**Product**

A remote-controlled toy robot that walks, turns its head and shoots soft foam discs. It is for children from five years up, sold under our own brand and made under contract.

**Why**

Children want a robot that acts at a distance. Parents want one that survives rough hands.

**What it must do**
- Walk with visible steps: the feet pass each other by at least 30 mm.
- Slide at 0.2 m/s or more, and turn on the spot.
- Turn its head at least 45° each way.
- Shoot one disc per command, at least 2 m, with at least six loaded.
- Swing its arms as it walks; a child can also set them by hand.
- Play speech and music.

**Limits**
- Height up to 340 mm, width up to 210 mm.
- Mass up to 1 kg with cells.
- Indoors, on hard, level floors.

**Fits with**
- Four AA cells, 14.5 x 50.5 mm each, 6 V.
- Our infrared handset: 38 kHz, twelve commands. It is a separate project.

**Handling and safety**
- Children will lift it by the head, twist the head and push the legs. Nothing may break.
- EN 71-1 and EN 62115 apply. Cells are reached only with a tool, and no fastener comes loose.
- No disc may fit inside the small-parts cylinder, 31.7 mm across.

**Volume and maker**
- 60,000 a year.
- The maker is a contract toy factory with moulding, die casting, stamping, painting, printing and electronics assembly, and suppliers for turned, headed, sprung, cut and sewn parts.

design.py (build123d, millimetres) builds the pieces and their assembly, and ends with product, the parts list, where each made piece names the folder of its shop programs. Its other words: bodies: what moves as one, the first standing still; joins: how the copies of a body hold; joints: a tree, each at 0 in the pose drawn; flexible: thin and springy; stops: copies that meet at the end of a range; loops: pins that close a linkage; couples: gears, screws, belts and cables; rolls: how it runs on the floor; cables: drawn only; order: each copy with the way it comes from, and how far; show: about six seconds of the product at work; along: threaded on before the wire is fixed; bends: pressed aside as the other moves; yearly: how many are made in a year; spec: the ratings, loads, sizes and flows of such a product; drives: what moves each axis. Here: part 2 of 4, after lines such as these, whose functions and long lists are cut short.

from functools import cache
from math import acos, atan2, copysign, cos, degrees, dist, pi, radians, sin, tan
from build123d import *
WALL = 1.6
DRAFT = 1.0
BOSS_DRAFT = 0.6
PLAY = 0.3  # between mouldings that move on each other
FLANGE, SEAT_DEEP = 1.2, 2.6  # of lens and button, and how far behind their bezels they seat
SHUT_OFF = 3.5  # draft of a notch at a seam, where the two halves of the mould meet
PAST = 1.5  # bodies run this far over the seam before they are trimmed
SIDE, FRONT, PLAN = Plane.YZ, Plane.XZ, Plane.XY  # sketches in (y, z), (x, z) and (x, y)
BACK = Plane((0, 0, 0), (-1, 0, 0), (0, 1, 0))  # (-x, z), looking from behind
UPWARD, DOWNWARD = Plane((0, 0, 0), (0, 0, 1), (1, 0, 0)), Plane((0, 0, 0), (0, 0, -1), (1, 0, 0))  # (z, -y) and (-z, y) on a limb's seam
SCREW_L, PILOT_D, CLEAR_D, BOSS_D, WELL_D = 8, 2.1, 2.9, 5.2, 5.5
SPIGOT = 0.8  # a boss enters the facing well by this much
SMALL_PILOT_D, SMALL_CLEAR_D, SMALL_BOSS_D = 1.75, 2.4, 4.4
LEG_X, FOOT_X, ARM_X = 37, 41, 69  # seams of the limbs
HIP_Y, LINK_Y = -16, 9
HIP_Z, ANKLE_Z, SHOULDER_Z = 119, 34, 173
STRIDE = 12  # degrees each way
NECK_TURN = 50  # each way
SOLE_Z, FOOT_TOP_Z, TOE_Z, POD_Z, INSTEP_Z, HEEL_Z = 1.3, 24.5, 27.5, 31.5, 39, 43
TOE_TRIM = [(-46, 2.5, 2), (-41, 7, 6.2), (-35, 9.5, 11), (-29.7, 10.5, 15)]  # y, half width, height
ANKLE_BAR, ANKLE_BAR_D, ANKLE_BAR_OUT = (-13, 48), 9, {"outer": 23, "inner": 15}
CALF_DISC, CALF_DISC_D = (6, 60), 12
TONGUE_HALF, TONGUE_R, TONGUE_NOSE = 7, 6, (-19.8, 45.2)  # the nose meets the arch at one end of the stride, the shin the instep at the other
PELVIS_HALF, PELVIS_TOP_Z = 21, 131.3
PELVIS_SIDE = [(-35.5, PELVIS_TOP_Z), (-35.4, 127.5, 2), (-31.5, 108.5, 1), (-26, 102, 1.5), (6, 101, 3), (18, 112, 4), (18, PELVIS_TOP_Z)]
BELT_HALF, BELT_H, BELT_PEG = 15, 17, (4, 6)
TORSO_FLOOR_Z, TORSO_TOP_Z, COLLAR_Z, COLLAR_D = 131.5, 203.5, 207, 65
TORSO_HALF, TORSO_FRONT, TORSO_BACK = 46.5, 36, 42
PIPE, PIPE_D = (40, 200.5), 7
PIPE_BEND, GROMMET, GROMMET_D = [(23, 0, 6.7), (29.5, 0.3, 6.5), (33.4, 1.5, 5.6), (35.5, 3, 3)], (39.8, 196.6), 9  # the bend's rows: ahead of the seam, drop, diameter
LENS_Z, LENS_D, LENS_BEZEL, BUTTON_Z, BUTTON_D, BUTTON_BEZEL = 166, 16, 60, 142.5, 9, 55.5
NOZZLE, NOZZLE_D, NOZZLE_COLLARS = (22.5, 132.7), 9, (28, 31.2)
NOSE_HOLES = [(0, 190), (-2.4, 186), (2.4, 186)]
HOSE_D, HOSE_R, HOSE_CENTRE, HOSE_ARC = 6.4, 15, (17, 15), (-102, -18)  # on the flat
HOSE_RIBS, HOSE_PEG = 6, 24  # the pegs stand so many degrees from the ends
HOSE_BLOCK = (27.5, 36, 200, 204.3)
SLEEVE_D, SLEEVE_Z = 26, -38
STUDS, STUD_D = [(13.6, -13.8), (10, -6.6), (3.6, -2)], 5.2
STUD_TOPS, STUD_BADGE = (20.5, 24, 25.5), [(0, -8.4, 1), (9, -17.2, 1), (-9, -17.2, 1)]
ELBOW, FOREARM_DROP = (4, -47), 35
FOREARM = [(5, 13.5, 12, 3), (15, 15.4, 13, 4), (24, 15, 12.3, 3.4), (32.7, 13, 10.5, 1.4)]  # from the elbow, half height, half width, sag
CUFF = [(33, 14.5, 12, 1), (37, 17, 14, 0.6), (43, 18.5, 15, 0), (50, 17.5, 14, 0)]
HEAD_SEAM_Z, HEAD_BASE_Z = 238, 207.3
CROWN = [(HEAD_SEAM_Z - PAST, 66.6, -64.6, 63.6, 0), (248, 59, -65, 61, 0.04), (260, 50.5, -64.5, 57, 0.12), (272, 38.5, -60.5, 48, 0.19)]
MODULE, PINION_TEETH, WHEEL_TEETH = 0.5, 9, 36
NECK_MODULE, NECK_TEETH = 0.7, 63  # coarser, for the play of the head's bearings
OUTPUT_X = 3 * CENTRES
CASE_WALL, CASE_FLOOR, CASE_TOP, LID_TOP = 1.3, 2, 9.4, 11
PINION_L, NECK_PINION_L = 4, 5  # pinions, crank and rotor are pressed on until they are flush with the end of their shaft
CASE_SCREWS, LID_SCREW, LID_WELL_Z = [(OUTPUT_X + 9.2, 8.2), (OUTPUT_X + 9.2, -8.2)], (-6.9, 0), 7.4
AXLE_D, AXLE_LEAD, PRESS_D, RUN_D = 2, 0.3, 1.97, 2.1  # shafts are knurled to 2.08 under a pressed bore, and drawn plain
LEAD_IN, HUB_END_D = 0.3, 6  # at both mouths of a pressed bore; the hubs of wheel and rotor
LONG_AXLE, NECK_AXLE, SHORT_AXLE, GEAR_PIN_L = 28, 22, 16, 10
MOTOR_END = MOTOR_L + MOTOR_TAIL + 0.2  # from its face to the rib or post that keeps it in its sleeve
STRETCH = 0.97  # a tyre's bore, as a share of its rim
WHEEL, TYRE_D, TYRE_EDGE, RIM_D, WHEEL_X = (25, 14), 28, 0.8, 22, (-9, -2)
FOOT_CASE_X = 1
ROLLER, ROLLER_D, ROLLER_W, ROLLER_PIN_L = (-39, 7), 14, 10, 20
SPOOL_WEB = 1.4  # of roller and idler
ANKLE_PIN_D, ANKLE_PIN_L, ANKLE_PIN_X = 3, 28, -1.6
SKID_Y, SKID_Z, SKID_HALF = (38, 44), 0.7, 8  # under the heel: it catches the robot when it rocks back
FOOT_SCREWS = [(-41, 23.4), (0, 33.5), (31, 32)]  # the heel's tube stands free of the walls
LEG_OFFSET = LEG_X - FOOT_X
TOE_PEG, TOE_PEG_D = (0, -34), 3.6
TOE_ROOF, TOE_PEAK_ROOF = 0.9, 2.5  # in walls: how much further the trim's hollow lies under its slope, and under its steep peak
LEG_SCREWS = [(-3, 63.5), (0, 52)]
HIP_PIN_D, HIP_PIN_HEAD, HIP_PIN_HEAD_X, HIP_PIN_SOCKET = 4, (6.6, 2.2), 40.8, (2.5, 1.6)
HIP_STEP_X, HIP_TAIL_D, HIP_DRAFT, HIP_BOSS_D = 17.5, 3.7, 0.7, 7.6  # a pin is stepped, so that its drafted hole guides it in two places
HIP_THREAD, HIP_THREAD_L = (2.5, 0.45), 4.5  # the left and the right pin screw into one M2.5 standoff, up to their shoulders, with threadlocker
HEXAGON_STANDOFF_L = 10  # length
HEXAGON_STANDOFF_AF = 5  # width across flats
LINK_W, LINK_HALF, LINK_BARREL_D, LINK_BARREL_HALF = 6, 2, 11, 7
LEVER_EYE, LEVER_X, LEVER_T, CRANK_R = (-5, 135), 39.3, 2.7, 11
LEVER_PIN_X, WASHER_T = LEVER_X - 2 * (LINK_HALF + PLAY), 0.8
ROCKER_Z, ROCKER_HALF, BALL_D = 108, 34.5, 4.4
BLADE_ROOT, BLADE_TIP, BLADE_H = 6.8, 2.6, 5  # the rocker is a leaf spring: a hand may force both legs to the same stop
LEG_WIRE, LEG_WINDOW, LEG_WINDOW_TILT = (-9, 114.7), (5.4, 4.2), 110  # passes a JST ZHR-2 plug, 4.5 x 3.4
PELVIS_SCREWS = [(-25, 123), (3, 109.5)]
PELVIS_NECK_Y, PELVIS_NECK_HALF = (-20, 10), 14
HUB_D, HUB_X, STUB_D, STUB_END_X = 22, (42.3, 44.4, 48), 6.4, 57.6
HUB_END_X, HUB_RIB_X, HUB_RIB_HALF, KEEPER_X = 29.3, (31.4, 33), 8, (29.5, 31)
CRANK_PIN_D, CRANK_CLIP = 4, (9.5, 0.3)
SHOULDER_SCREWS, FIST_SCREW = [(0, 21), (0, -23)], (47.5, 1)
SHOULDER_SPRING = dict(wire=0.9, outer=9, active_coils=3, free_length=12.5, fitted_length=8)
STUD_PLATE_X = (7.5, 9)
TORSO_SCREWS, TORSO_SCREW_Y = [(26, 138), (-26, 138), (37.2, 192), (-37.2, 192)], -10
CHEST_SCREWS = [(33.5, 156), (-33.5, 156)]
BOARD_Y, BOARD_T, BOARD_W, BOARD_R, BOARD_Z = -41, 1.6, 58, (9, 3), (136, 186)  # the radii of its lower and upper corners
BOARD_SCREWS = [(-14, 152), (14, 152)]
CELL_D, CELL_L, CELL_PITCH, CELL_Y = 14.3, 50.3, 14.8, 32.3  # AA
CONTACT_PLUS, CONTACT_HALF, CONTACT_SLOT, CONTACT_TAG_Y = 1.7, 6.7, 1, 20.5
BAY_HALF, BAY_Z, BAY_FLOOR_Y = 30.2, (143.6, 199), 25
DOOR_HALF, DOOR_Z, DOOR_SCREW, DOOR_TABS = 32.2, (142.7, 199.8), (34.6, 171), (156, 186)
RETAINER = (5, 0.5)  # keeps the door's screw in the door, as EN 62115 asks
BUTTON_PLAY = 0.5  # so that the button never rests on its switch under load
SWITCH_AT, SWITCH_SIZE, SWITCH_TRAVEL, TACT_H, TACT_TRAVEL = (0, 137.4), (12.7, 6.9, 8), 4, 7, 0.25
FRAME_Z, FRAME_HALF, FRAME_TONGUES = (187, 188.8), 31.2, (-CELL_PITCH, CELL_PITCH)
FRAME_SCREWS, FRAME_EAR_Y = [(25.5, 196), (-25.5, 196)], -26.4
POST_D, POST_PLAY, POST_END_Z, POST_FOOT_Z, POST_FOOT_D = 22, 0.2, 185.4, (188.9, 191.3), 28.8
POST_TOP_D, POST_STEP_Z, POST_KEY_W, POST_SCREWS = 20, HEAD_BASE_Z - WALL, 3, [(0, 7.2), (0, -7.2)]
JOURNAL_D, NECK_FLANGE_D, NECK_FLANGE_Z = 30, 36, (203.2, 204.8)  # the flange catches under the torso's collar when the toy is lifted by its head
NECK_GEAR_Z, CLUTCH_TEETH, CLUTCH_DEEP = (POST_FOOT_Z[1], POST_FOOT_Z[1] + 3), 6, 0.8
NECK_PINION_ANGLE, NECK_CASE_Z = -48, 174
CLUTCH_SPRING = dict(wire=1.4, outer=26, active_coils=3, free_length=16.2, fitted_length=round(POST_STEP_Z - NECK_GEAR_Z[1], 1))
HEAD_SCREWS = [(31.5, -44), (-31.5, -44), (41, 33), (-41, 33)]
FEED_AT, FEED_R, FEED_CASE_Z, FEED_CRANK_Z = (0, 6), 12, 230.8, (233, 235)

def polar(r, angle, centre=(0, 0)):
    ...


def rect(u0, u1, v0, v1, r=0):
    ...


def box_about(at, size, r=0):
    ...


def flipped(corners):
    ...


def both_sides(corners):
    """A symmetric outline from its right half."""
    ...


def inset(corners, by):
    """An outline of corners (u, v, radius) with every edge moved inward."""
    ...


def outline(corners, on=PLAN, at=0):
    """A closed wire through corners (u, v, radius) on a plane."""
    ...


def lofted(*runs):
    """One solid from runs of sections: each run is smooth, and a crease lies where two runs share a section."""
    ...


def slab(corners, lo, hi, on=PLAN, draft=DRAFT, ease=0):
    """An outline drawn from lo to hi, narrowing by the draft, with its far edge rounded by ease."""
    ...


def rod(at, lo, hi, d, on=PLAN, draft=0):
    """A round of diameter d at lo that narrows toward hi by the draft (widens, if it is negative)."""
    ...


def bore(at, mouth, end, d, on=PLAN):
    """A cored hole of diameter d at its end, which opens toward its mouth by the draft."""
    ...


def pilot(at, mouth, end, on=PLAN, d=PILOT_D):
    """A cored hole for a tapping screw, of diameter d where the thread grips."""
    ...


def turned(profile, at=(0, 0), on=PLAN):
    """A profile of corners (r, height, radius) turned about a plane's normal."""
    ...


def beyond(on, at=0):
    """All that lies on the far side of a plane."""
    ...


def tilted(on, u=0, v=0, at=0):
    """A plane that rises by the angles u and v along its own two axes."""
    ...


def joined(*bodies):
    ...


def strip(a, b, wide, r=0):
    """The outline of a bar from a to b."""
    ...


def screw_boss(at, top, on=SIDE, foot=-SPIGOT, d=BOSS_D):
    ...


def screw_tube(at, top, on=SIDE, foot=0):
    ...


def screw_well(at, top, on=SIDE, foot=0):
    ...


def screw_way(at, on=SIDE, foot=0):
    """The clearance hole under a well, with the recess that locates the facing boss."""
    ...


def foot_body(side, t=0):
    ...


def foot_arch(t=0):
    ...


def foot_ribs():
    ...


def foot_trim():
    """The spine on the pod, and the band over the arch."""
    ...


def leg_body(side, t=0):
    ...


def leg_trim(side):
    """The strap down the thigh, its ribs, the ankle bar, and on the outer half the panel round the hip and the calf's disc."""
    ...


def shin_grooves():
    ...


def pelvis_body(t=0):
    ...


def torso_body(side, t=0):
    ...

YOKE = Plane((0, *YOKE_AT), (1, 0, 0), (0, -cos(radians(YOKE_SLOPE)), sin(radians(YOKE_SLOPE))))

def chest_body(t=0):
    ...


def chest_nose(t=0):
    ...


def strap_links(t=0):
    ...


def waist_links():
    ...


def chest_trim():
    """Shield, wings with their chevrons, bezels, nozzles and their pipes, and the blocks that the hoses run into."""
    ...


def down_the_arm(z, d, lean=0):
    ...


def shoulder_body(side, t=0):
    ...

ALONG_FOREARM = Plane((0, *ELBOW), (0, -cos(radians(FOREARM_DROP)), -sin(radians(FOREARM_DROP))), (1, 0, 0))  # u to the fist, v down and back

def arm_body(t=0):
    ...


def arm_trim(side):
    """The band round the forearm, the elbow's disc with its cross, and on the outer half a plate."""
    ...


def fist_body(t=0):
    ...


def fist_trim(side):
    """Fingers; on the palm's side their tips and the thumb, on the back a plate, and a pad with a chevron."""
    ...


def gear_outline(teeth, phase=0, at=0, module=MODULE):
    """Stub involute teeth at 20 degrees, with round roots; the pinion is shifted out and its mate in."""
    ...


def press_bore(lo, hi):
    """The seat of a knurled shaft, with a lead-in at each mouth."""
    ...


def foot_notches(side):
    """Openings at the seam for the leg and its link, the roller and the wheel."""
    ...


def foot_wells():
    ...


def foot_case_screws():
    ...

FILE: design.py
@cache
def foot_half(side):
    shift = LEG_OFFSET if side == "outer" else -LEG_OFFSET
    ankles = [(HIP_Y, shift + TONGUE_HALF + PLAY), (LINK_Y, max(shift + LINK_HALF + PLAY, 0.2))]
    motor_y = WHEEL[0] - OUTPUT_X
    inner = [slab([(y - 3, ANKLE_Z - 3, 2.9), (y + 3, ANKLE_Z - 3, 2.9), (y + 3, INSTEP_Z), (y - 3, INSTEP_Z)], x, 24, SIDE, -BOSS_DRAFT) for y, x in ankles]
    inner.append(rod(ROLLER, ROLLER_W / 2 + PLAY, 32, 4, SIDE, -BOSS_DRAFT))
    deep = ANKLE_PIN_L / 2 + 0.2 + (ANKLE_PIN_X if side == "outer" else -ANKLE_PIN_X)
    holes = [bore((y, ANKLE_Z), -1, deep, ANKLE_PIN_D, SIDE) for y, _ in ankles] + [bore(ROLLER, 1, ROLLER_PIN_L / 2 + 0.2, AXLE_D, SIDE)]
    if side == "outer":
        inner += [screw_boss(at, 34) for at in FOOT_SCREWS] + [screw_boss(at, 34, foot=FOOT_CASE_X + LID_TOP, d=SMALL_BOSS_D) for at in foot_case_screws()]
        inner.append(slab(rect(motor_y + 2, motor_y + 3.2, 1, 21), FOOT_CASE_X + LID_TOP, 34, SIDE, -BOSS_DRAFT))  # bears the motor end of the gearbox
        inner.append(screw_boss(WHEEL, 34, foot=FOOT_CASE_X + LID_TOP + 0.15, d=3.6))  # backs the axle while the wheel is pressed on
        holes += [pilot(at, -2, 14, SIDE) for at in FOOT_SCREWS] + [pilot(at, 11, 18, SIDE, SMALL_PILOT_D) for at in foot_case_screws()]
    else:
        inner += [screw_tube(at, 34) for at in FOOT_SCREWS] + [rod(WHEEL, PLAY - WHEEL_X[0], 32, 4.2, SIDE, -BOSS_DRAFT)]
        inner.append(slab(rect(motor_y - 0.6, motor_y + 0.6, 1, 21), MOTOR_END - FOOT_CASE_X, 34, SIDE, -BOSS_DRAFT))  # backs the motor
        holes += [*foot_wells(), *[screw_way(at) for at in FOOT_SCREWS], bore(WHEEL, 5, 20, RUN_D - 0.05, SIDE)]
    with BuildPart() as foot:
        add(foot_body(side))
        add([foot_arch(), slab(rect(*SKID_Y, SKID_Z, SOLE_Z + 1, 0.5), -1, SKID_HALF, SIDE, BOSS_DRAFT)])
        for trim in (*foot_trim(), *(foot_ribs() if side == "outer" else ())):
            add(trim)
        add(beyond(SIDE), mode=Mode.SUBTRACT)
        add(foot_body(side, WALL), mode=Mode.SUBTRACT)
        add(foot_arch(WALL), mode=Mode.SUBTRACT)
        add([part & foot_body(side, WALL / 2) for part in inner])
        add(foot_notches(side), mode=Mode.SUBTRACT)
        add(holes, mode=Mode.SUBTRACT)
    return foot.part


def other_hand(half):
    with BuildPart() as mirrored:
        add(mirror(half, about=SIDE, mode=Mode.PRIVATE))
    return mirrored.part


def make_left_foot_outer():
    return foot_half("outer")


def make_left_foot_inner():
    return other_hand(foot_half("inner"))


def make_right_foot_outer():
    return other_hand(foot_half("outer"))


def make_right_foot_inner():
    return foot_half("inner")


def toe_body(t=0):
    sections = []
    for k, (y, half, high) in enumerate(TOE_TRIM):
        last = k == len(TOE_TRIM) - 1
        corners = both_sides([(half, -2 - t, 0), (half * 0.9, high * 0.3, 3), (half * 0.25, high - (TOE_PEAK_ROOF if last else TOE_ROOF) * t, 1.5)])
        if k or not t:
            sections.append(outline(inset(corners, t), tilted(Plane((0, y - t * last, TOE_Z), (1, 0, 0), (0, -1, 0)), 0, 1 if last else -10)))
    return lofted(sections)


def make_toe_trim():
    with BuildPart() as trim:
        add(toe_body())
        add(beyond(PLAN, TOE_Z), mode=Mode.SUBTRACT)
        add(toe_body(1.4), mode=Mode.SUBTRACT)
        add(rod(TOE_PEG, TOE_Z - 2.5, TOE_Z + 14, TOE_PEG_D, draft=-BOSS_DRAFT) & toe_body(0.7).fuse(beyond(PLAN, TOE_Z)))
    return trim.part


def make_wheel():
    r, w, hub = RIM_D / 2, WHEEL_X[1] - WHEEL_X[0], HUB_END_D / 2
    with BuildPart() as wheel:
        add(turned([(0, 0), (r + 1, 0), (r + 1, 1), (r + 0.02, 1), (r - 0.04, w), (r - 1.3, w), (r - 1.5, 1.6), (hub + 0.1, 1.6), (hub, w), (0, w)]))
        add(press_bore(0, w), mode=Mode.SUBTRACT)
    return wheel.part


def make_tyre():
    w = WHEEL_X[1] - WHEEL_X[0] - 1
    with BuildPart() as tyre:
        add(turned([(STRETCH * RIM_D / 2, 0), (TYRE_D / 2, 0, TYRE_EDGE), (TYRE_D / 2, w, TYRE_EDGE), (STRETCH * RIM_D / 2, w)]))
    return tyre.part


def spool(d, w, bore):
    """A plain roller: rim, hub and a web between them."""
    r, web = d / 2, SPOOL_WEB / 2
    with BuildPart() as roller:
        add(turned([(bore / 2, -w / 2), (2.1, -w / 2), (2.2, -web), (r - 1.5, -web), (r - 1.4, -w / 2), (r - 0.06, -w / 2), (r, 0),
                    (r - 0.06, w / 2), (r - 1.4, w / 2), (r - 1.5, web), (2.2, web), (2.1, w / 2), (bore / 2, w / 2)]))
    return roller.part


def make_roller():
    return spool(ROLLER_D, ROLLER_W, RUN_D + 0.1)


# ======== Legs and pelvis

def leg_notches():
    """The ways of the rear link through the shin, and of the wires into the foot."""
    link = lambda z0, z1: slab(rect(LINK_Y - LINK_W / 2 - 1.2, LINK_Y + LINK_W / 2 + 0.6, z0, z1), -2, LINK_HALF + 0.4, SIDE)
    return [link(79, 88), link(42, 51), slab(strip((HIP_Y + 4, ANKLE_Z - 3), (HIP_Y + 7, ANKLE_Z - 7.5), 3), -2, 1.5, SIDE)]


def wire_window(lo, hi):
    """In the facing flanks of leg and pelvis, close to the hip's pivot."""
    long, wide = LEG_WINDOW
    return slab(strip(polar(-long / 2, LEG_WINDOW_TILT, LEG_WIRE), polar(long / 2, LEG_WINDOW_TILT, LEG_WIRE), wide, 0.8), lo, hi, SIDE, 0)


def rocker_socket(t=0):
    """The funnel that leads the rocker's ball to its seat near the leg's seam; t is its wall."""
    section = lambda x, wide, high: outline(rect(HIP_Y - wide - t, HIP_Y + wide + t, ROCKER_Z - high - t, ROCKER_Z + high + t, 0.8 + t), SIDE, x)
    throat = section(5, BALL_D / 2 + 0.15, BLADE_H / 2 + 0.9)
    return lofted([section(0 if t else -0.3, BALL_D / 2 + 0.09, BLADE_H / 2 + 0.8), throat], [throat, section(16, 4.4, BLADE_H / 2 + 1.3)])


def leg_wells(side):
    if side == "outer":
        return [rod((HIP_Y, HIP_Z), HIP_PIN_HEAD_X - LEG_X - 0.2, 20, 8, SIDE, -2)]
    return [*[screw_well(at, 20) for at in LEG_SCREWS], rocker_socket()]


@cache
def leg_half(side):
    hip, ankle = (HIP_Y, HIP_Z), (HIP_Y, ANKLE_Z)
    inner = [rod(hip, 0, 20, 10.6 if side == "outer" else HIP_BOSS_D - 0.4, SIDE, -2 if side == "outer" else -BOSS_DRAFT), rod(ankle, 0, 10, 5.8, SIDE, -BOSS_DRAFT)]
    holes = [bore(hip, -1, 5 if side == "outer" else 15, HIP_PIN_D + 0.15, SIDE), bore(ankle, -1, TONGUE_HALF + 1, ANKLE_PIN_D + 0.15, SIDE), *leg_wells(side)]
    if side == "outer":
        inner += [screw_boss(at, 20) for at in LEG_SCREWS]
        holes += [pilot(at, -2, 10, SIDE) for at in LEG_SCREWS]
    else:
        inner += [*[screw_tube(at, 20) for at in LEG_SCREWS], rocker_socket(1.4)]
        holes += [*[screw_way(at) for at in LEG_SCREWS], wire_window(12, 20)]
    with BuildPart() as leg:
        add(leg_body(side))
        for trim in leg_trim(side):
            add(trim)
        add(beyond(SIDE), mode=Mode.SUBTRACT)
        add(shin_grooves(), mode=Mode.SUBTRACT)
        add(leg_body(side, WALL), mode=Mode.SUBTRACT)
        add(leg_hollows(side, WALL), mode=Mode.SUBTRACT)
        add([part & leg_body(side, WALL / 2) for part in inner])
        add(leg_notches(), mode=Mode.SUBTRACT)
        add(holes, mode=Mode.SUBTRACT)
    return leg.part


def leg_hollows(side, t):
    disc = [rod(CALF_DISC, 9, 17 - t, CALF_DISC_D - 2 * t - 0.4, SIDE, DRAFT)] * (side == "outer")
    return [rod(ANKLE_BAR, -1, ANKLE_BAR_OUT[side] - t, ANKLE_BAR_D - 2 * t, SIDE, BOSS_DRAFT), *disc]


def make_left_leg_outer():
    return leg_half("outer")


def make_left_leg_inner():
    return other_hand(leg_half("inner"))


def make_right_leg_outer():
    return other_hand(leg_half("outer"))


def make_right_leg_inner():
    return leg_half("inner")


def make_rear_link():
    top, foot = (LINK_Y, HIP_Z), (LINK_Y, ANKLE_Z)
    with BuildPart() as link:
        add([slab(strip(foot, top, LINK_W), 0, LINK_HALF, SIDE), slab(strip(top, LEVER_EYE, LINK_W), 0, LINK_HALF, SIDE)])
        add([rod(at, 0, LINK_HALF, d, SIDE, DRAFT) for at, d in ((foot, 7.6), (LEVER_EYE, 8.8))])
        add(rod(top, 0, LINK_BARREL_HALF, LINK_BARREL_D, SIDE, DRAFT))
        add(rod(top, HIP_PIN_HEAD_X - LEG_X - 0.2, 9, 7.4, SIDE, -DRAFT), mode=Mode.SUBTRACT)
        add([rod(at, -1, 9, d, SIDE) for at, d in ((top, HIP_PIN_D + 0.15), (foot, ANKLE_PIN_D + 0.15), (LEVER_EYE, BOSS_D + 0.15))], mode=Mode.SUBTRACT)
        mirror(about=SIDE)
    return link.part


def pivot_profile(thread=HIP_THREAD[0]):
    """Along z from the underside of its head; thread is the diameter of its end."""
    r, tail, end, (head, high) = HIP_PIN_D / 2, HIP_TAIL_D / 2, thread / 2, HIP_PIN_HEAD
    step, shoulder = HIP_STEP_X - HIP_PIN_HEAD_X, HEXAGON_STANDOFF_L / 2 - HIP_PIN_HEAD_X
    tip = shoulder - HIP_THREAD_L
    return [(0, tip), (end - 0.3, tip), (end, tip + 0.4), (end, shoulder), (tail, shoulder), (tail, step - 0.6), (r, step), (r, 0), (head / 2, 0), (head / 2, high - 0.3), (head / 2 - 0.3, high), (0, high)]


def hexagon(across_flats, at=(0, 0)):
    return [polar(across_flats / 2 / cos(radians(30)), angle, at) for angle in range(30, 360, 60)]


def make_pivot_pin():
    with BuildPart() as pin:
        add(turned(pivot_profile()))
        add(slab(hexagon(HIP_PIN_SOCKET[0]), HIP_PIN_HEAD[1] - HIP_PIN_SOCKET[1], HIP_PIN_HEAD[1], draft=0).rotate(Axis.Z, 30), mode=Mode.SUBTRACT)
    return pin.part


def tenon(on, u, v0, v1, high, t, gap, lip=WALL):
    """A neck at u, v0 to v1 wide, with a flange behind it: the facing halves close round it."""
    if t:
        return [slab(rect(u - 5, u + gap + 4, v0 + t, v1 - t), -PAST - t, high - t, on, SHUT_OFF)]
    return [slab(rect(u - 1, u + gap + 1, v0, v1), -PAST / 2, high, on), slab(rect(u + gap, u + gap + WALL + 0.2, v0 - 1.6, v1 + 1.6), -PAST / 3, high + lip, on, BOSS_DRAFT)]


def pelvis_tenon(t=0):
    return tenon(UPWARD, PELVIS_TOP_Z, -PELVIS_NECK_Y[1], -PELVIS_NECK_Y[0], PELVIS_NECK_HALF, t, 2.3, 2.8)


def rocker_throw():
    return (HIP_Z - ROCKER_Z) * tan(radians(STRIDE))


def pelvis_windows():
    """The ways of the rocker and of the wires."""
    half = (rocker_throw() - (BLADE_ROOT - BLADE_TIP) / 2) * PELVIS_HALF / ROCKER_HALF + BLADE_ROOT / 2 + 2 * PLAY
    return [slab(rect(HIP_Y - half, HIP_Y + half, ROCKER_Z - BLADE_H / 2 - 0.4, ROCKER_Z + BLADE_H / 2 + 0.4, 0.6), 15, 24, SIDE, BOSS_DRAFT), wire_window(15, 24)]


BELT_TOP, BELT_FOOT = (Vector(0, *corner[:2]) for corner in PELVIS_SIDE[1:3])
BELT = Plane((BELT_TOP + BELT_FOOT) / 2, (1, 0, 0), Vector(1, 0, 0).cross(BELT_TOP - BELT_FOOT).normalized())  # the pelvis's front


def pelvis_notches():
    wide, high = (size / 2 + 0.05 for size in BELT_PEG)
    return [rod((0, HIP_Y), 99, ROCKER_Z + 6, 4.2), slab(rect(-wide, wide, -high, high), -3, 1, BELT, 0)]


def make_belt_plate():
    plate, (wide, high) = rect(-BELT_HALF, BELT_HALF, -BELT_H / 2, BELT_H / 2, 1), BELT_PEG
    with BuildPart() as belt:
        add(slab(plate, 0, 1.8, draft=5))
        add(slab(inset(plate, 1.4), 2, 1.3, draft=20), mode=Mode.SUBTRACT)
        add(slab(rect(-wide / 2, wide / 2, -high / 2, high / 2), 0, -WALL))
    return belt.part


def pelvis_wells(side):
    """The holes that the cavity forms: the pivot pins' ways and, in the left half, the screw wells."""
    ways = [rod((y, HIP_Z), HEXAGON_STANDOFF_L / 2 + 0.1, 32, HIP_TAIL_D + 0.12, SIDE, -HIP_DRAFT) for y in (HIP_Y, LINK_Y)]
    return ways + [screw_well(at, 24) for at in PELVIS_SCREWS] * (side == "left")


def pelvis_half(side):
    pins = [(HIP_Y, HIP_Z), (LINK_Y, HIP_Z)]
    inner = [rod(at, 0.5, 22, HIP_BOSS_D + 0.6, SIDE, -BOSS_DRAFT) for at in pins] + [slab(rect(HIP_Y - 4, HIP_Y + 3.6, ROCKER_Z + 3, ROCKER_Z + 4.4), 0, 22, SIDE, -BOSS_DRAFT)]
    inner += [(screw_tube if side == "left" else screw_boss)(at, 22) for at in PELVIS_SCREWS]
    holes = [screw_way(at) if side == "left" else pilot(at, -2, 18, SIDE) for at in PELVIS_SCREWS]
    holes += [slab(hexagon(HEXAGON_STANDOFF_AF + 0.15, at), HEXAGON_STANDOFF_L / 2 + 0.1, 0, SIDE, -DRAFT) for at in pins]  # keep the couplings from turning and sliding
    with BuildPart() as pelvis:
        add([pelvis_body(), *pelvis_tenon()])
        add([rod(pins[0], 18, LEG_X - 14.8, HIP_BOSS_D, SIDE, DRAFT), rod(pins[1], 18, LEG_X - LINK_BARREL_HALF - PLAY, 8.6, SIDE, DRAFT)])
        add(beyond(SIDE), mode=Mode.SUBTRACT)
        add([pelvis_body(WALL), *pelvis_tenon(WALL)], mode=Mode.SUBTRACT)
        add([part & pelvis_body(WALL / 2) for part in inner])
        add([*pelvis_wells(side), *pelvis_windows(), *pelvis_notches()], mode=Mode.SUBTRACT)
        add(holes, mode=Mode.SUBTRACT)
    return pelvis.part


def make_pelvis_left():
    return pelvis_half("left")


def make_pelvis_right():
    return other_hand(pelvis_half("right"))


def make_rocker():
    half = lambda x: (BLADE_ROOT + (BLADE_TIP - BLADE_ROOT) * x / ROCKER_HALF) / 2
    blade = both_sides([(0, -half(0)), (ROCKER_HALF, -half(ROCKER_HALF)), (ROCKER_HALF, half(ROCKER_HALF)), (0, half(0))])
    pocket = [(3.6, 1.8 - half(3.6)), (17, 1.8 - half(17)), (17, half(17) - 1.8), (3.6, half(3.6) - 1.8)]
    with BuildPart() as rocker:
        add([slab(blade, 0, s * BLADE_H / 2) for s in (1, -1)])
        add(turned([(0, -6.2), (2, -6.2), (2, -4.4), (3, -4.4), (3.1, 0), (3, 2.7), (2, 2.7), (2, 5), (0, 5)]))
        with Locations((ROCKER_HALF, 0), (-ROCKER_HALF, 0)):
            Sphere(BALL_D / 2)
        add([rod((0, 0), -7, 6, 2), *[slab(hand(pocket), s * 3, s * 0.8) for hand in (list, flipped) for s in (1, -1)]], mode=Mode.SUBTRACT)
    return rocker.part


LEVER_L = dist(LEVER_EYE, (CRANK_R, SHOULDER_Z))


def make_arm_lever():
    """Along z from its pin, which points to -x, to its eye."""
    with BuildPart() as lever:
        add([slab(strip((0, 0), (0, LEVER_L), 5), 0, LEVER_T, SIDE), rod((0, 0), 0, LEVER_T, 9.4, SIDE, DRAFT), rod((0, LEVER_L), 0, LEVER_T, 7.6, SIDE, DRAFT)])
        add(turned([(3, 1), (4.6, 1), (4.5, LEVER_T + 2), (3.1, LEVER_T + 2)], on=SIDE))
        add(rod((0, 0), 0, LEVER_PIN_X - LEVER_X, BOSS_D, SIDE, BOSS_DRAFT))
        add([rod((0, 0), -6, 6, PILOT_D, SIDE), rod((0, LEVER_L), -1, 4, CRANK_PIN_D + 0.15, SIDE)], mode=Mode.SUBTRACT)
    return lever.part


# ======== Arms

def make_shoulder_hub():
    """About the shoulder's axis. Its face carries the arm by friction; its crank takes the lever."""
    plate, journal, face = HUB_X
    with BuildPart() as hub:
        add(turned([(0, HUB_END_X), (3.85, HUB_END_X), (4, plate), (HUB_D / 2 + 2.6, plate), (HUB_D / 2 + 2.5, journal), (HUB_D / 2, journal), (HUB_D / 2 - 0.05, face), (HUB_D / 2 - 1.8, face),
                    (HUB_D / 2 - 1.9, journal), (STUB_D / 2 + 0.1, journal), (STUB_D / 2 - 0.05, STUB_END_X), (0, STUB_END_X)], on=SIDE))
        add(rod((CRANK_R, 0), plate + 1, LEVER_X - 2, CRANK_PIN_D + 0.05, SIDE, BOSS_DRAFT))
        add([rod((0, 0), HUB_END_X - 1, journal - 1.8, 4.6, SIDE, BOSS_DRAFT), pilot((0, 0), STUB_END_X + 1, journal + 0.5, SIDE)], mode=Mode.SUBTRACT)
    return hub.part


def coil(sizes):
    # the tube that the coil fills when it is fitted
    with BuildPart() as spring:
        with BuildSketch():
            Circle(sizes["outer"] / 2)
            Circle(sizes["outer"] / 2 - sizes["wire"], mode=Mode.SUBTRACT)
        extrude(amount=sizes["fitted_length"])
    return spring.part


def make_shoulder_spring():
    return coil(SHOULDER_SPRING)


def stud_places():
    return [(s * y, z) for y, z in STUDS for s in (1, -1)]


def shoulder_notch():
    return slab(rect(-6.55, 6.55, SLEEVE_Z - 1.4, SLEEVE_Z + 3.4), -2, 6.2, SIDE, SHUT_OFF)


def shoulder_wells():
    return [screw_well(at, 25) for at in SHOULDER_SCREWS]


def sleeve_chevron():
    ring = lofted([down_the_arm(-29, SLEEVE_D + 1.4, 2), down_the_arm(SLEEVE_Z + 0.4, SLEEVE_D + 1.4, -DRAFT)])
    return [ring & slab(hand([(10, -34.6), (4.6, -37), (3, -37), (6.5, -34.2), (3, -31.4), (4.6, -31.4), (10, -33.8)]), 5, 16, SIDE) for hand in (list, flipped)]


def shoulder_half(side):
    if side == "outer":
        inner = [screw_boss(at, 28) for at in SHOULDER_SCREWS]
        holes = [*[pilot(at, -2, 15, SIDE) for at in SHOULDER_SCREWS], *[rod(at, 8, 26, STUD_D + 0.06, SIDE) for at in stud_places()], slab(inset(STUD_BADGE, -0.1), 12, 26, SIDE, 0)]
    else:
        inner = [*[screw_tube(at, 24) for at in SHOULDER_SCREWS], turned([(5.2, 14), (6.2, 14), (6.3, 24), (5.1, 24)], on=SIDE)]  # the spring's cup, and four ribs from it
        inner += [slab(strip(polar(5.7, angle), polar(22 - 4 * (angle % 180 > 0), angle), 1), 14.3, 24, SIDE, -BOSS_DRAFT) for angle in range(0, 360, 90)]
        holes = [*shoulder_wells(), *[screw_way(at) for at in SHOULDER_SCREWS], rod((0, 0), 15, 24, STUB_D + 0.3, SIDE)]
    with BuildPart() as shoulder:
        add(shoulder_body(side))
        add(sleeve_chevron())
        add(beyond(SIDE), mode=Mode.SUBTRACT)
        add(shoulder_body(side, WALL), mode=Mode.SUBTRACT)
        add([part & shoulder_body(side, WALL / 2) for part in inner])
        add([shoulder_notch(), *holes], mode=Mode.SUBTRACT)
    return shoulder.part


def make_shoulder_outer():
    return shoulder_half("outer")


def make_shoulder_inner():
    return other_hand(shoulder_half("inner"))


def make_stud_strip():
    x0, x1 = STUD_PLATE_X
    with BuildPart() as studs:
        add(slab(both_sides([(16, -19, 4), (17, -11, 3), (12.5, -2, 3), (5, 2.8, 3)]), x0, x1, SIDE))
        for (y, z), top in zip(STUDS, STUD_TOPS):
            for s in (1, -1):
                add(turned([(0, x0 + 1), (STUD_D / 2, x0 + 1), (STUD_D / 2 - 0.12, top, 2.3), (0, top)], (s * y, z), SIDE))
                add(rod((s * y, z), x0 - 1, top - 2.2, STUD_D - 2.4, SIDE, DRAFT), mode=Mode.SUBTRACT)
        add(slab(STUD_BADGE, x0 + 1, 23.3, SIDE, BOSS_DRAFT, 0.6))
        add(slab(inset(STUD_BADGE, 1.3), x0 - 1, 21.8, SIDE, BOSS_DRAFT), mode=Mode.SUBTRACT)
    return studs.part


def arm_tenons(t=0):
    return [*tenon(UPWARD, SLEEVE_Z - PLAY, -6, 6, 6, t, 2.2), *tenon(ALONG_FOREARM, FOREARM[-1][0], -7, 7, 6, t, 2.4)]


def elbow_well():
    return screw_well(ELBOW, 16)


@cache
def arm_half(side):
    with BuildPart() as arm:
        add([arm_body(), *arm_tenons()])
        add(arm_trim(side))
        add(beyond(SIDE), mode=Mode.SUBTRACT)
        add([arm_body(WALL), *arm_tenons(WALL)], mode=Mode.SUBTRACT)
        if side == "outer":
            add(screw_boss(ELBOW, 12))
            add([pilot(ELBOW, -2, 10.5, SIDE), rod(ELBOW, 13, 15, 3.6, SIDE, -3)], mode=Mode.SUBTRACT)
        else:
            add(screw_tube(ELBOW, 12))
            add([elbow_well(), screw_way(ELBOW)], mode=Mode.SUBTRACT)
    return arm.part


def make_left_arm_outer():
    return arm_half("outer")


def make_left_arm_inner():
    return other_hand(arm_half("inner"))


def make_right_arm_outer():
    return other_hand(arm_half("outer"))


def make_right_arm_inner():
    return arm_half("inner")


def fist_notch():
    return slab(rect(CUFF[0][0] - 1.4, CUFF[0][0] + 3.4, -7.55, 7.55), -2, 6.2, ALONG_FOREARM, SHUT_OFF)


def fist_well():
    return screw_well(FIST_SCREW, 18, ALONG_FOREARM)


@cache
def fist_half(side):
    with BuildPart() as fist:
        add(fist_body())
        for trim in fist_trim(side):
            add(trim)
        add(beyond(SIDE), mode=Mode.SUBTRACT)
        add(fist_body(WALL), mode=Mode.SUBTRACT)
        add(fist_notch(), mode=Mode.SUBTRACT)
        add((screw_boss if side == "outer" else screw_tube)(FIST_SCREW, 16, ALONG_FOREARM) & fist_body(WALL / 2))
        if side == "outer":
            add(pilot(FIST_SCREW, -2, 11.5, ALONG_FOREARM), mode=Mode.SUBTRACT)
        else:
            add([fist_well(), screw_way(FIST_SCREW, ALONG_FOREARM)], mode=Mode.SUBTRACT)
    return fist.part


def make_left_fist_outer():
    return fist_half("outer")


def make_left_fist_inner():
    return other_hand(fist_half("inner"))


def make_right_fist_outer():
    return other_hand(fist_half("outer"))


def make_right_fist_inner():
    return fist_half("inner")


# ======== Torso

def torso_plane(side):
    return FRONT if side == "front" else BACK


def torso_notches(side):
    """Openings at the seam: neck, shoulder hubs, pelvis, and the way of the arm levers."""
    on, front = torso_plane(side), side == "front"
    levers = [slab(hand(rect(30.8, 50, 129, 143.5, 3)), -2, 22 if front else 12, on, 3, 4) for hand in (list, flipped)]
    hubs = [rod((0, SHOULDER_Z), s * 43, s * 49, HUB_D + PLAY, SIDE) for s in (1, -1)]
    pelvis = slab(rect(-PELVIS_NECK_HALF - 0.1, PELVIS_NECK_HALF + 0.1, 129.5, 133.7), abs(PELVIS_NECK_Y[not front]) + 0.15, -2, on, -SHUT_OFF)
    return [*levers, *hubs, pelvis, rod((0, 0), COLLAR_Z - 3, COLLAR_Z + 2, JOURNAL_D + PLAY)]


def torso_pipes(side):
    """The rails beside the collar, and the pipes on the shoulders, which bend down into grommets at the front."""
    on, r, (x, z) = torso_plane(side), PIPE_D / 2, PIPE
    rings = [(r + 0.5, -1), (r + 0.45, 4), (r + 0.2, 4.3), (r + 0.1, 13), (r - 0.1, 13.3), (r - 0.2, 23, 2.8 * (side == "back"))]
    parts = [turned([(0, -1), *rings, (0, 23)], PIPE, on), slab(rect(HOSE_BLOCK[0], HOSE_BLOCK[1] - 1, 201, HOSE_BLOCK[3] + 0.7), -1, TORSO_FRONT - 0.3, on)]
    if side == "front":
        parts.append(lofted([Wire.make_circle(d / 2 - 0.08, Plane(on.from_local_coords((x, z - drop, ahead - 0.5)), (0, 0, -1), on.z_dir)) for ahead, drop, d in PIPE_BEND]))
        parts.append(turned([(0, 2), (GROMMET_D / 2 + 0.1, 2), (GROMMET_D / 2 - 0.2, 33, 1), (0, 33)], GROMMET, on))
    return [*parts, *[part.mirror(SIDE) for part in parts]]


def torso_half(side):
    on = torso_plane(side)
    x0, x1 = HUB_RIB_X
    with BuildPart() as torso:
        add(torso_body(side))
        for part in torso_pipes(side):
            add(part)
        if side == "front":
            add(waist_links())
        add(beyond(on), mode=Mode.SUBTRACT)
        add(torso_body(side, WALL), mode=Mode.SUBTRACT)
        add([slab(hand(rect(x0, x1, SHOULDER_Z - HUB_RIB_HALF, SHOULDER_Z + HUB_RIB_HALF)), 0, 44, on, -BOSS_DRAFT) & torso_body(side, WALL / 2) for hand in (list, flipped)])
        add([rod((0, SHOULDER_Z), s * (x0 - 2), s * (x1 + 2), 8, SIDE) for s in (1, -1)], mode=Mode.SUBTRACT)
        add(torso_notches(side), mode=Mode.SUBTRACT)
    return torso.part


def frame_slots(face, on):
    """Through a wall whose inner face lies so far from the seam; they open like funnels toward the frame's tongues."""
    return [slab(rect(x - 2.55, x + 2.55, FRAME_Z[0] - 0.03, FRAME_Z[1] + 0.03), face + WALL + 0.2, face - 0.5, on, -12) for x in FRAME_TONGUES]


def torso_front_cores():
    """Under the chest plate, the long bosses are cored out from the front."""
    return [bore(at, TORSO_FRONT + 1, 18.4, 2.8, FRONT) for at in TORSO_SCREWS]


def make_torso_front():
    window = both_sides([(20, 135.5, 2), (20, 144, 2), (29, 144, 2), (29, 184.5, 2)])
    (x0, z0), x, z = TORSO_SCREWS[1], NECK_PINION[0] - OUTPUT_X - 2, NECK_CASE_Z - MOTOR_END
    with BuildPart() as front:
        add(torso_half("front"))
        add([screw_boss(at, TORSO_FRONT - 1, FRONT, -TORSO_SCREW_Y - SPIGOT) for at in TORSO_SCREWS])
        add([screw_boss(at, TORSO_FRONT - 1, FRONT, -FRAME_EAR_Y) for at in FRAME_SCREWS])
        add([slab(window, 33, 38, FRONT, 0), *frame_slots(TORSO_FRONT - WALL, FRONT), *[rod(at, 33, 38, CLEAR_D, FRONT) for at in CHEST_SCREWS]], mode=Mode.SUBTRACT)
        add(slab([(x0 - 1, z0), (x0 + 1.6, z0), (x + 1, z - 2), (x + 1, z), (x - 1, z), (x - 1.4, z - 2)], TORSO_FRONT, 17, FRONT, BOSS_DRAFT))  # keeps the neck's motor in its sleeve
        add([*[pilot(at, 8, 17, FRONT) for at in TORSO_SCREWS], *[pilot(at, -FRAME_EAR_Y - 1, TORSO_FRONT - WALL, FRONT) for at in FRAME_SCREWS], *torso_front_cores()], mode=Mode.SUBTRACT)
    return front.part


def battery_bay(grow=0):
    return slab(rect(-BAY_HALF - grow, BAY_HALF + grow, BAY_Z[0] - grow, BAY_Z[1] + grow, 0.4 + grow), BAY_FLOOR_Y - grow, TORSO_BACK + 2, BACK, -BOSS_DRAFT)


def door_outline(grow=0):
    (z0, z1), (x, z) = DOOR_Z, DOOR_SCREW
    return flipped(inset([(-DOOR_HALF, z0, 1), (DOOR_HALF, z0, 1), (DOOR_HALF, z - 4, 1), (x + 3.6, z - 4, 3), (x + 3.6, z + 4, 3), (DOOR_HALF, z + 4, 1), (DOOR_HALF, z1, 2.5), (-DOOR_HALF, z1, 2.5)], -grow))


def door_recess():
    return slab(door_outline(0.15), TORSO_BACK - WALL, TORSO_BACK + 2, BACK, -DRAFT)


def door_notches():
    return [slab(rect(DOOR_HALF - 2.5, DOOR_HALF + 0.15, z - 3.8, z + 3.8), TORSO_BACK - WALL - 2, TORSO_BACK - WALL + 0.15, BACK, 0) for z in DOOR_TABS]


def door_slots():
    return [slab(rect(DOOR_HALF + 0.15, DOOR_HALF + 3.5, z - 3.8, z + 3.8), TORSO_BACK - WALL - 2, TORSO_BACK - WALL + 0.15, BACK, 0) for z in DOOR_TABS]


def torso_wells():
    """For the screws, and for the retainer under the door."""
    seat = bore((-DOOR_SCREW[0], DOOR_SCREW[1]), TORSO_BACK, TORSO_BACK - WALL - RETAINER[1] - 0.1, RETAINER[0] + 0.3, BACK)
    return [*[screw_well(at, TORSO_BACK + 2, BACK, TORSO_SCREW_Y) for at in TORSO_SCREWS], seat]

def make_torso_back():
    (sx, sz), (wide, high, deep), inner_y = SWITCH_AT, SWITCH_SIZE, TORSO_BACK - WALL
    ribs = []
    for z, s, dividers in zip(BAY_Z, (1, -1), ((-2, -1, 1, 2), (-2, 0, 2))):  # each contact is pressed into a T-slot at either end
        for k in dividers:
            x, web, wall = k * CELL_PITCH, CELL_PITCH / 2 - CONTACT_HALF + 0.03, 0.5 * (k == 2) - 0.5 * (k == -2)
            ribs.append(slab(rect(x - web + min(wall, 0), x + web + max(wall, 0), *sorted((z - s * 0.5, z + s * 1.5))), BAY_FLOOR_Y - 0.5, BAY_FLOOR_Y + 3, BACK, 0))
            ribs.append(slab(rect(max(x - 2.4, -BAY_HALF - 0.7), min(x + 2.4, BAY_HALF + 0.7), *sorted((z + s * CONTACT_SLOT, z + s * (CONTACT_SLOT + WALL)))), BAY_FLOOR_Y - 0.5, BAY_FLOOR_Y + 6, BACK, BOSS_DRAFT))
    inner = [battery_bay(1.4), slab(door_outline(2), inner_y - WALL, TORSO_BACK, BACK, -DRAFT), slab(rect(sx - 7.8, sx + 7.8, 131, BAY_Z[0] - 0.5), inner_y - 5, TORSO_BACK, BACK, -DRAFT),
             slab(rect(-38, -31, DOOR_SCREW[1] - 2.2, DOOR_SCREW[1] + 2.2), inner_y - 8, TORSO_BACK, BACK, -DRAFT),
             slab(rect(-BAY_HALF - 1, BAY_HALF + 1, BAY_Z[1] + 0.5, TORSO_TOP_Z), BAY_FLOOR_Y - 1.2, TORSO_BACK, BACK, -DRAFT)]
    for x, z in TORSO_SCREWS:  # webs tie the screw tubes to the floor and to the bay
        low = z < BAY_Z[0]
        inner.append(slab(strip((x, z), (x, TORSO_FLOOR_Z) if low else (copysign(BAY_HALF + 0.5, x), z), 5.6), 0.3 if low else BAY_FLOOR_Y - 1, TORSO_BACK, BACK, -BOSS_DRAFT))
    with BuildPart() as back:
        add(torso_half("back"))
        for part in inner:
            add(part & torso_body("back", WALL / 2))
        add([screw_tube(at, TORSO_BACK, BACK, TORSO_SCREW_Y) & torso_body("back", WALL / 2).fuse(beyond(BACK, 1)) for at in TORSO_SCREWS])
        add(battery_bay(), mode=Mode.SUBTRACT)
        add(door_recess(), mode=Mode.SUBTRACT)
        for rib in ribs:
            add(rib)
        add([*torso_wells(), *[screw_way(at, BACK, TORSO_SCREW_Y) for at in TORSO_SCREWS], *door_slots()], mode=Mode.SUBTRACT)
        add(door_notches(), mode=Mode.SUBTRACT)
        add([bore((-DOOR_SCREW[0], DOOR_SCREW[1]), inner_y - 9, TORSO_BACK, PILOT_D - 0.1, BACK), *frame_slots(BAY_FLOOR_Y - 1.4, BACK)], mode=Mode.SUBTRACT)
        add([slab(box_about((s * 1.5 * CELL_PITCH, BAY_Z[0] + 0.7), (3, 1.2)), 22, BAY_FLOOR_Y + 1, BACK, 0) for s in (1, -1)], mode=Mode.SUBTRACT)  # for the solder tags
        add(slab(rect(sx - wide / 2 - 0.15, sx + wide / 2 + 0.15, sz - high / 2 - 0.15, sz + high / 2 + 0.15), inner_y - deep, inner_y, BACK, BOSS_DRAFT), mode=Mode.SUBTRACT)
        add(slab(rect(sx - 4.5, sx + 4.5, sz - 2, sz + 2), inner_y - 1, TORSO_BACK + 1, BACK, 0), mode=Mode.SUBTRACT)
    return back.part


def make_battery_door():
    inner_y = TORSO_BACK - WALL
    with BuildPart() as door:
        add(slab(door_outline(), inner_y, TORSO_BACK, BACK))
        add([slab(rect(DOOR_HALF - 2.2, DOOR_HALF + 2, z - 3.5, z + 3.5), inner_y, inner_y - 1.4, BACK) for z in DOOR_TABS])
        add([slab(rect(-26, 26, z - 0.6, z + 0.6), inner_y + 0.5, BAY_FLOOR_Y + 14.5 + PLAY, BACK) for z in (158, 184)])  # keep the cells down, with play for the full 14.5
        add(rod((-DOOR_SCREW[0], DOOR_SCREW[1]), 38, 44, CLEAR_D, BACK), mode=Mode.SUBTRACT)
    return door.part


def hose_pegs():
    return [polar(HOSE_R, angle, HOSE_CENTRE) for angle in (HOSE_ARC[0] + HOSE_PEG, HOSE_ARC[1] - HOSE_PEG)]


def hose_holes():
    spots = [YOKE.from_local_coords((u, v, -0.8)) for u, v in hose_pegs()]
    return [rod((s * p.X, p.Z), -p.Y - 5, -p.Y + 5, 3, FRONT) for p in spots for s in (1, -1)]


def chest_pockets():
    """Flat seats behind the bezels for the flanges of lens and button."""
    return [rod((0, z), 45, top - SEAT_DEEP, d + 3.6, FRONT, DRAFT) for z, d, top in ((LENS_Z, LENS_D, LENS_BEZEL), (BUTTON_Z, BUTTON_D, BUTTON_BEZEL))]


def make_chest_plate():
    bosses = [screw_boss(at, 60, FRONT, TORSO_FRONT) for at in CHEST_SCREWS] + [screw_boss(at, 60, FRONT, BOARD_T - BOARD_Y) for at in BOARD_SCREWS]
    with BuildPart() as chest:
        add(chest_body())
        for trim in (chest_nose(), *chest_trim(), *strap_links()):
            add(trim)
        add(beyond(FRONT, TORSO_FRONT), mode=Mode.SUBTRACT)
        for room in (chest_body(WALL), chest_nose(WALL), *strap_links(WALL), *chest_pockets()):
            add(room, mode=Mode.SUBTRACT)
        add([boss & chest_body(WALL / 2) for boss in bosses])
        add([*[pilot(at, TORSO_FRONT - 1, TORSO_FRONT + 7.2, FRONT) for at in CHEST_SCREWS], *[pilot(at, -BOARD_Y, 7.6 + BOARD_T - BOARD_Y, FRONT) for at in BOARD_SCREWS]], mode=Mode.SUBTRACT)
        add([rod((0, LENS_Z), 50, 62, LENS_D + 0.1, FRONT), rod((0, BUTTON_Z), 46, 62, BUTTON_D + 0.5, FRONT), *hose_holes()], mode=Mode.SUBTRACT)
        add([*[rod(at, 48, 62, 1.4, FRONT) for at in NOSE_HOLES], *[rod((s * NOZZLE[0], NOZZLE[1]), 46.3, 52, 5.6, FRONT, -2) for s in (1, -1)]], mode=Mode.SUBTRACT)
    return chest.part


def make_hose():
    """Half round and ribbed, about the centre of its bend; it lies on the chest's flat."""
    sweep = HOSE_ARC[1] - HOSE_ARC[0]
    def bend(start, angle, d):
        across = Plane((0, 0, 0), (*polar(1, start), 0), (*polar(1, start - 90), 0))
        return Solid.revolve(Face(outline([(HOSE_R - d / 2, 0), (HOSE_R + d / 2, 0), (HOSE_R + d / 2 - 0.2, 0.62 * d, d), (HOSE_R - d / 2 + 0.2, 0.62 * d, d)], across)), angle, Axis.Z)
    with BuildPart() as hose:
        add(bend(-sweep / 2, sweep, HOSE_D - 0.7))
        add([bend(-sweep / 2 + sweep * (k + 0.1) / HOSE_RIBS, sweep * 0.8 / HOSE_RIBS, HOSE_D) for k in range(HOSE_RIBS)])
        add([turned([(0, 0), (HOSE_D / 2 - 0.2, 0), (HOSE_D / 2 - 0.4, 3.8, 2.6), (0, 3.8)], polar(HOSE_R, s * sweep / 2)) for s in (1, -1)])
        add([rod(polar(HOSE_R, s * (sweep / 2 - HOSE_PEG)), 1, -1.4, 1.6, draft=DRAFT) for s in (1, -1)])
    return hose.part


def make_chest_lens():
    """The flange leaves room in its seat for the stub of its gate."""
    r = LENS_D / 2
    with BuildPart() as lens:
        add(turned([(r - 1.4, -FLANGE), (r + 1.1, -FLANGE), (r + 1.1, 0), (r, 0), (r - 0.05, 2.8), (r * 0.55, 5.4, 9), (0, 5.4), (0, 4), (r * 0.5, 4, 8), (r - 1.45, 2)]))
    return lens.part


def make_start_button():
    r, stem = BUTTON_D / 2, BUTTON_BEZEL - SEAT_DEEP - BUTTON_PLAY - (BOARD_T - BOARD_Y + TACT_H)
    with BuildPart() as button:
        add(turned([(0, -stem), (1.4, -stem), (1.5, 3), (r - 1.3, 3), (r - 1.2, -FLANGE), (r + 1.3, -FLANGE), (r + 1.3, 0), (r, 0), (r - 0.1, 5, 1.2), (0, 5.2)]))
    return button.part


def board_holes():
    """Through the board, as (x, z, diameter): its screws, and the leads of the lamp and the start switch."""
    return [*[(*at, CLEAR_D) for at in BOARD_SCREWS], *[(s * 1.27, LENS_Z, 0.9) for s in (1, -1)], *[(s * 3.25, BUTTON_Z + k * 2.25, 1.1) for s in (1, -1) for k in (1, -1)]]


def make_main_board():
    """Its top faces backward, so that its x is the robot's -x, and its y the robot's z."""
    with BuildPart() as board:
        with BuildSketch():
            make_face(outline(both_sides([(BOARD_W / 2, z, r) for z, r in zip(BOARD_Z, BOARD_R)])))
            for x, z, d in board_holes():
                with Locations((-x, z)):
                    Circle(d / 2, mode=Mode.SUBTRACT)
        extrude(amount=BOARD_T)
    return board.part


# ======== Neck

NECK_PINION = polar(NECK_MODULE * (PINION_TEETH + NECK_TEETH) / 2, NECK_PINION_ANGLE)
NECK_PINION_Z = NECK_CASE_Z + NECK_AXLE - NECK_PINION_L
LUG_HALF, STOP_WIDE = 14, 22  # degrees


def neck_case_screws():
    return [(NECK_PINION[0] + x - OUTPUT_X, NECK_PINION[1] + y) for x, y in CASE_SCREWS]


def sector(r0, r1, a0, a1):
    return [polar(r0, a0), polar(r1, a0), polar(r1, a1), polar(r0, a1)]


def frame_ears():
    """Upright at the frame's front corners, each with a gusset; the screws into the torso's front lie in their open slots."""
    (x, z), y, foot, ears = FRAME_SCREWS[0], FRAME_EAR_Y, FRAME_Z[0] + 1, []
    for hand in (list, flipped):
        ear = joined(slab(hand(rect(x - 4.2, FRAME_HALF - 0.2, y - 0.05, y + WALL + 0.08)), foot, z + 3, draft=BOSS_DRAFT),
                     slab(hand(rect(FRAME_HALF - 1.6, FRAME_HALF - 0.3, y + 1, y + 12)), foot, z + 2, draft=BOSS_DRAFT) & slab([(y, foot), (y + 11.5, foot), (y + 11.5, foot + 1.5), (y, z + 3)], -40, 40, SIDE, 0))
        slot = [(x - CLEAR_D / 2, z - CLEAR_D / 2, 1.3), (x + CLEAR_D / 2, z - CLEAR_D / 2, 1.3), (x + CLEAR_D / 2 + 0.1, z + 4), (x - CLEAR_D / 2 - 0.1, z + 4)]
        ears.append(ear.cut(slab(hand(slot), -y - 3, 1 - y, FRONT, 0)))
    return ears


def frame_bearing():
    r, z0, z1 = (POST_D + POST_PLAY) / 2, POST_END_Z - 1, FRAME_Z[1]
    return turned([(0, z0), (r, z0), (r, z1 - 0.5), (r + 0.3, z1), (0, z1)])


def make_neck_frame():
    (z0, z1), seat, front, back = FRAME_Z, NECK_CASE_Z + LID_TOP, 0.1 - TORSO_FRONT, BAY_FLOOR_Y + 0.4
    tongue = [(1.9, front), (2.5, front + 0.6), (2.5, back - 0.6), (1.9, back)]
    with BuildPart() as frame:
        add(slab(rect(-FRAME_HALF, FRAME_HALF, WALL + 0.4 - TORSO_FRONT, BAY_FLOOR_Y - 1.8, 2), z0, z1))
        add([slab([(x + u, y) for u, y in both_sides(tongue)], z0, z1) for x in FRAME_TONGUES])
        add([*[rod(at, z0, seat, SMALL_BOSS_D, draft=DRAFT) for at in (*neck_case_screws(), (NECK_PINION[0] - OUTPUT_X, NECK_PINION[1] + 7))], *[rod(at, z0 + 1, z1 + 3.2, SMALL_BOSS_D, draft=DRAFT) for at in neck_case_screws()]])
        add([rod(NECK_PINION, z0 + 1, NECK_PINION_Z - 0.7, 5, draft=DRAFT), rod((0, 0), z0, POST_END_Z, POST_D + 2 * WALL, draft=DRAFT)])
        add([slab(sector(POST_FOOT_D / 2 + 0.6, 18.4, *sorted((s * (NECK_TURN + LUG_HALF), s * (NECK_TURN + LUG_HALF + STOP_WIDE)))), z0 + 1, POST_FOOT_Z[1] - 0.5, draft=BOSS_DRAFT) for s in (1, -1)])  # the head's stops
        add(frame_ears())
        add([slab(hand(rect(*KEEPER_X, 4, 13)), z0, SHOULDER_Z - 3, draft=BOSS_DRAFT) for hand in (list, flipped)])  # keep the shoulder hubs in the torso's front until the back is on
        add([frame_bearing(), rod(NECK_PINION, seat, NECK_PINION_Z, RUN_D), *[pilot(at, seat - 1, z1 + 1.9, d=SMALL_PILOT_D) for at in neck_case_screws()]], mode=Mode.SUBTRACT)
    return frame.part


def post_keys(grow=0):
    """Keys under the head, in notches of the post: they centre the head, and carry its torque to its stops."""
    r = POST_TOP_D / 2
    return [slab(strip(polar(r - 2 - 4 * grow, angle), polar(r - 0.15 + 8 * grow, angle), POST_KEY_W + 2 * grow), HEAD_BASE_Z + 0.4, POST_STEP_Z + 0.25 - 2 * grow) for angle in range(45, 360, 90)]


def clutch_ridges(r0, r1):
    z = NECK_GEAR_Z[0]
    return [slab([(-CLUTCH_DEEP - 0.5, z - 0.5), (CLUTCH_DEEP + 0.5, z - 0.5), (0, z + CLUTCH_DEEP)], r0, r1, SIDE, 0).rotate(Axis.Z, 360 * k / CLUTCH_TEETH) for k in range(CLUTCH_TEETH)]


def make_neck_post():
    (z0, z1), r, foot, top = POST_FOOT_Z, POST_D / 2, POST_FOOT_D / 2, POST_TOP_D / 2
    with BuildPart() as post:
        add(turned([(r - 2.2, POST_END_Z), (r - 0.3, POST_END_Z), (r, POST_END_Z + 0.5), (r, z0), (foot, z0), (foot, z1), (r + 0.01, z1), (r - 0.17, POST_STEP_Z),
                    (top, POST_STEP_Z), (top - 0.03, HEAD_BASE_Z), (r - 2.45, HEAD_BASE_Z)]))
        add([slab(sector(foot - 1, 18, -LUG_HALF, LUG_HALF), z0, z1, draft=0), *clutch_ridges(r - 1, foot - 0.4)])
        add([rod(at, HEAD_BASE_Z, HEAD_BASE_Z - 10, BOSS_D, draft=DRAFT) for at in POST_SCREWS])
        add([bore(at, HEAD_BASE_Z - 11, HEAD_BASE_Z + 1, PILOT_D - 0.1) for at in POST_SCREWS] + post_keys(0.06), mode=Mode.SUBTRACT)
    return post.part


def make_neck_collar():
    """Clamped between the post's step and the head. It runs in the torso's collar, and is the clutch spring's upper seat."""
    (z0, z1), r, flange, hole = NECK_FLANGE_Z, JOURNAL_D / 2, NECK_FLANGE_D / 2, POST_TOP_D / 2 + 0.08
    with BuildPart() as collar:
        add(turned([(r - WALL + 0.1, z0), (flange, z0), (flange - 0.05, z1, 0.5), (r, z1), (r, HEAD_BASE_Z), (hole, HEAD_BASE_Z), (hole, POST_STEP_Z), (r - WALL, POST_STEP_Z)]))
    return collar.part


def make_neck_gear():
    """The post's ridges centre it under the spring; it rides up over them when the head is forced or meets a stop."""
    z0, z1 = NECK_GEAR_Z
    with BuildPart() as gear:
        extrude(gear_outline(NECK_TEETH, NECK_PINION_ANGLE + 180 / NECK_TEETH, z0, NECK_MODULE), z1 - z0)
        add([rod((0, 0), z0 - 1, z1 + 1, POST_D + POST_PLAY + 0.05), *clutch_ridges(POST_D / 2 - 1, POST_FOOT_D / 2)], mode=Mode.SUBTRACT)
    return gear.part


def make_clutch_spring():
    return coil(CLUTCH_SPRING)


# ======== Head

DOWN = Plane((0, 0, HEAD_SEAM_Z), (1, 0, 0), (0, 0, -1))  # the bowl's seam, looking at it from below: (x, -y)
UP = PLAN.offset(HEAD_SEAM_Z)
CROWN_FLOOR = tilted(PLAN, 0, degrees(atan2(CROWN[-1][4], 1)), CROWN[-1][0])


def floor_z(y):
    return CROWN[-1][0] + CROWN[-1][4] * y


def feed_case_screws():
    return [(FEED_AT[0] + x - OUTPUT_X, FEED_AT[1] - y) for x, y in CASE_SCREWS]


def bowl_wells():
    return [screw_well((x, -y), 32, DOWN) for x, y in HEAD_SCREWS]
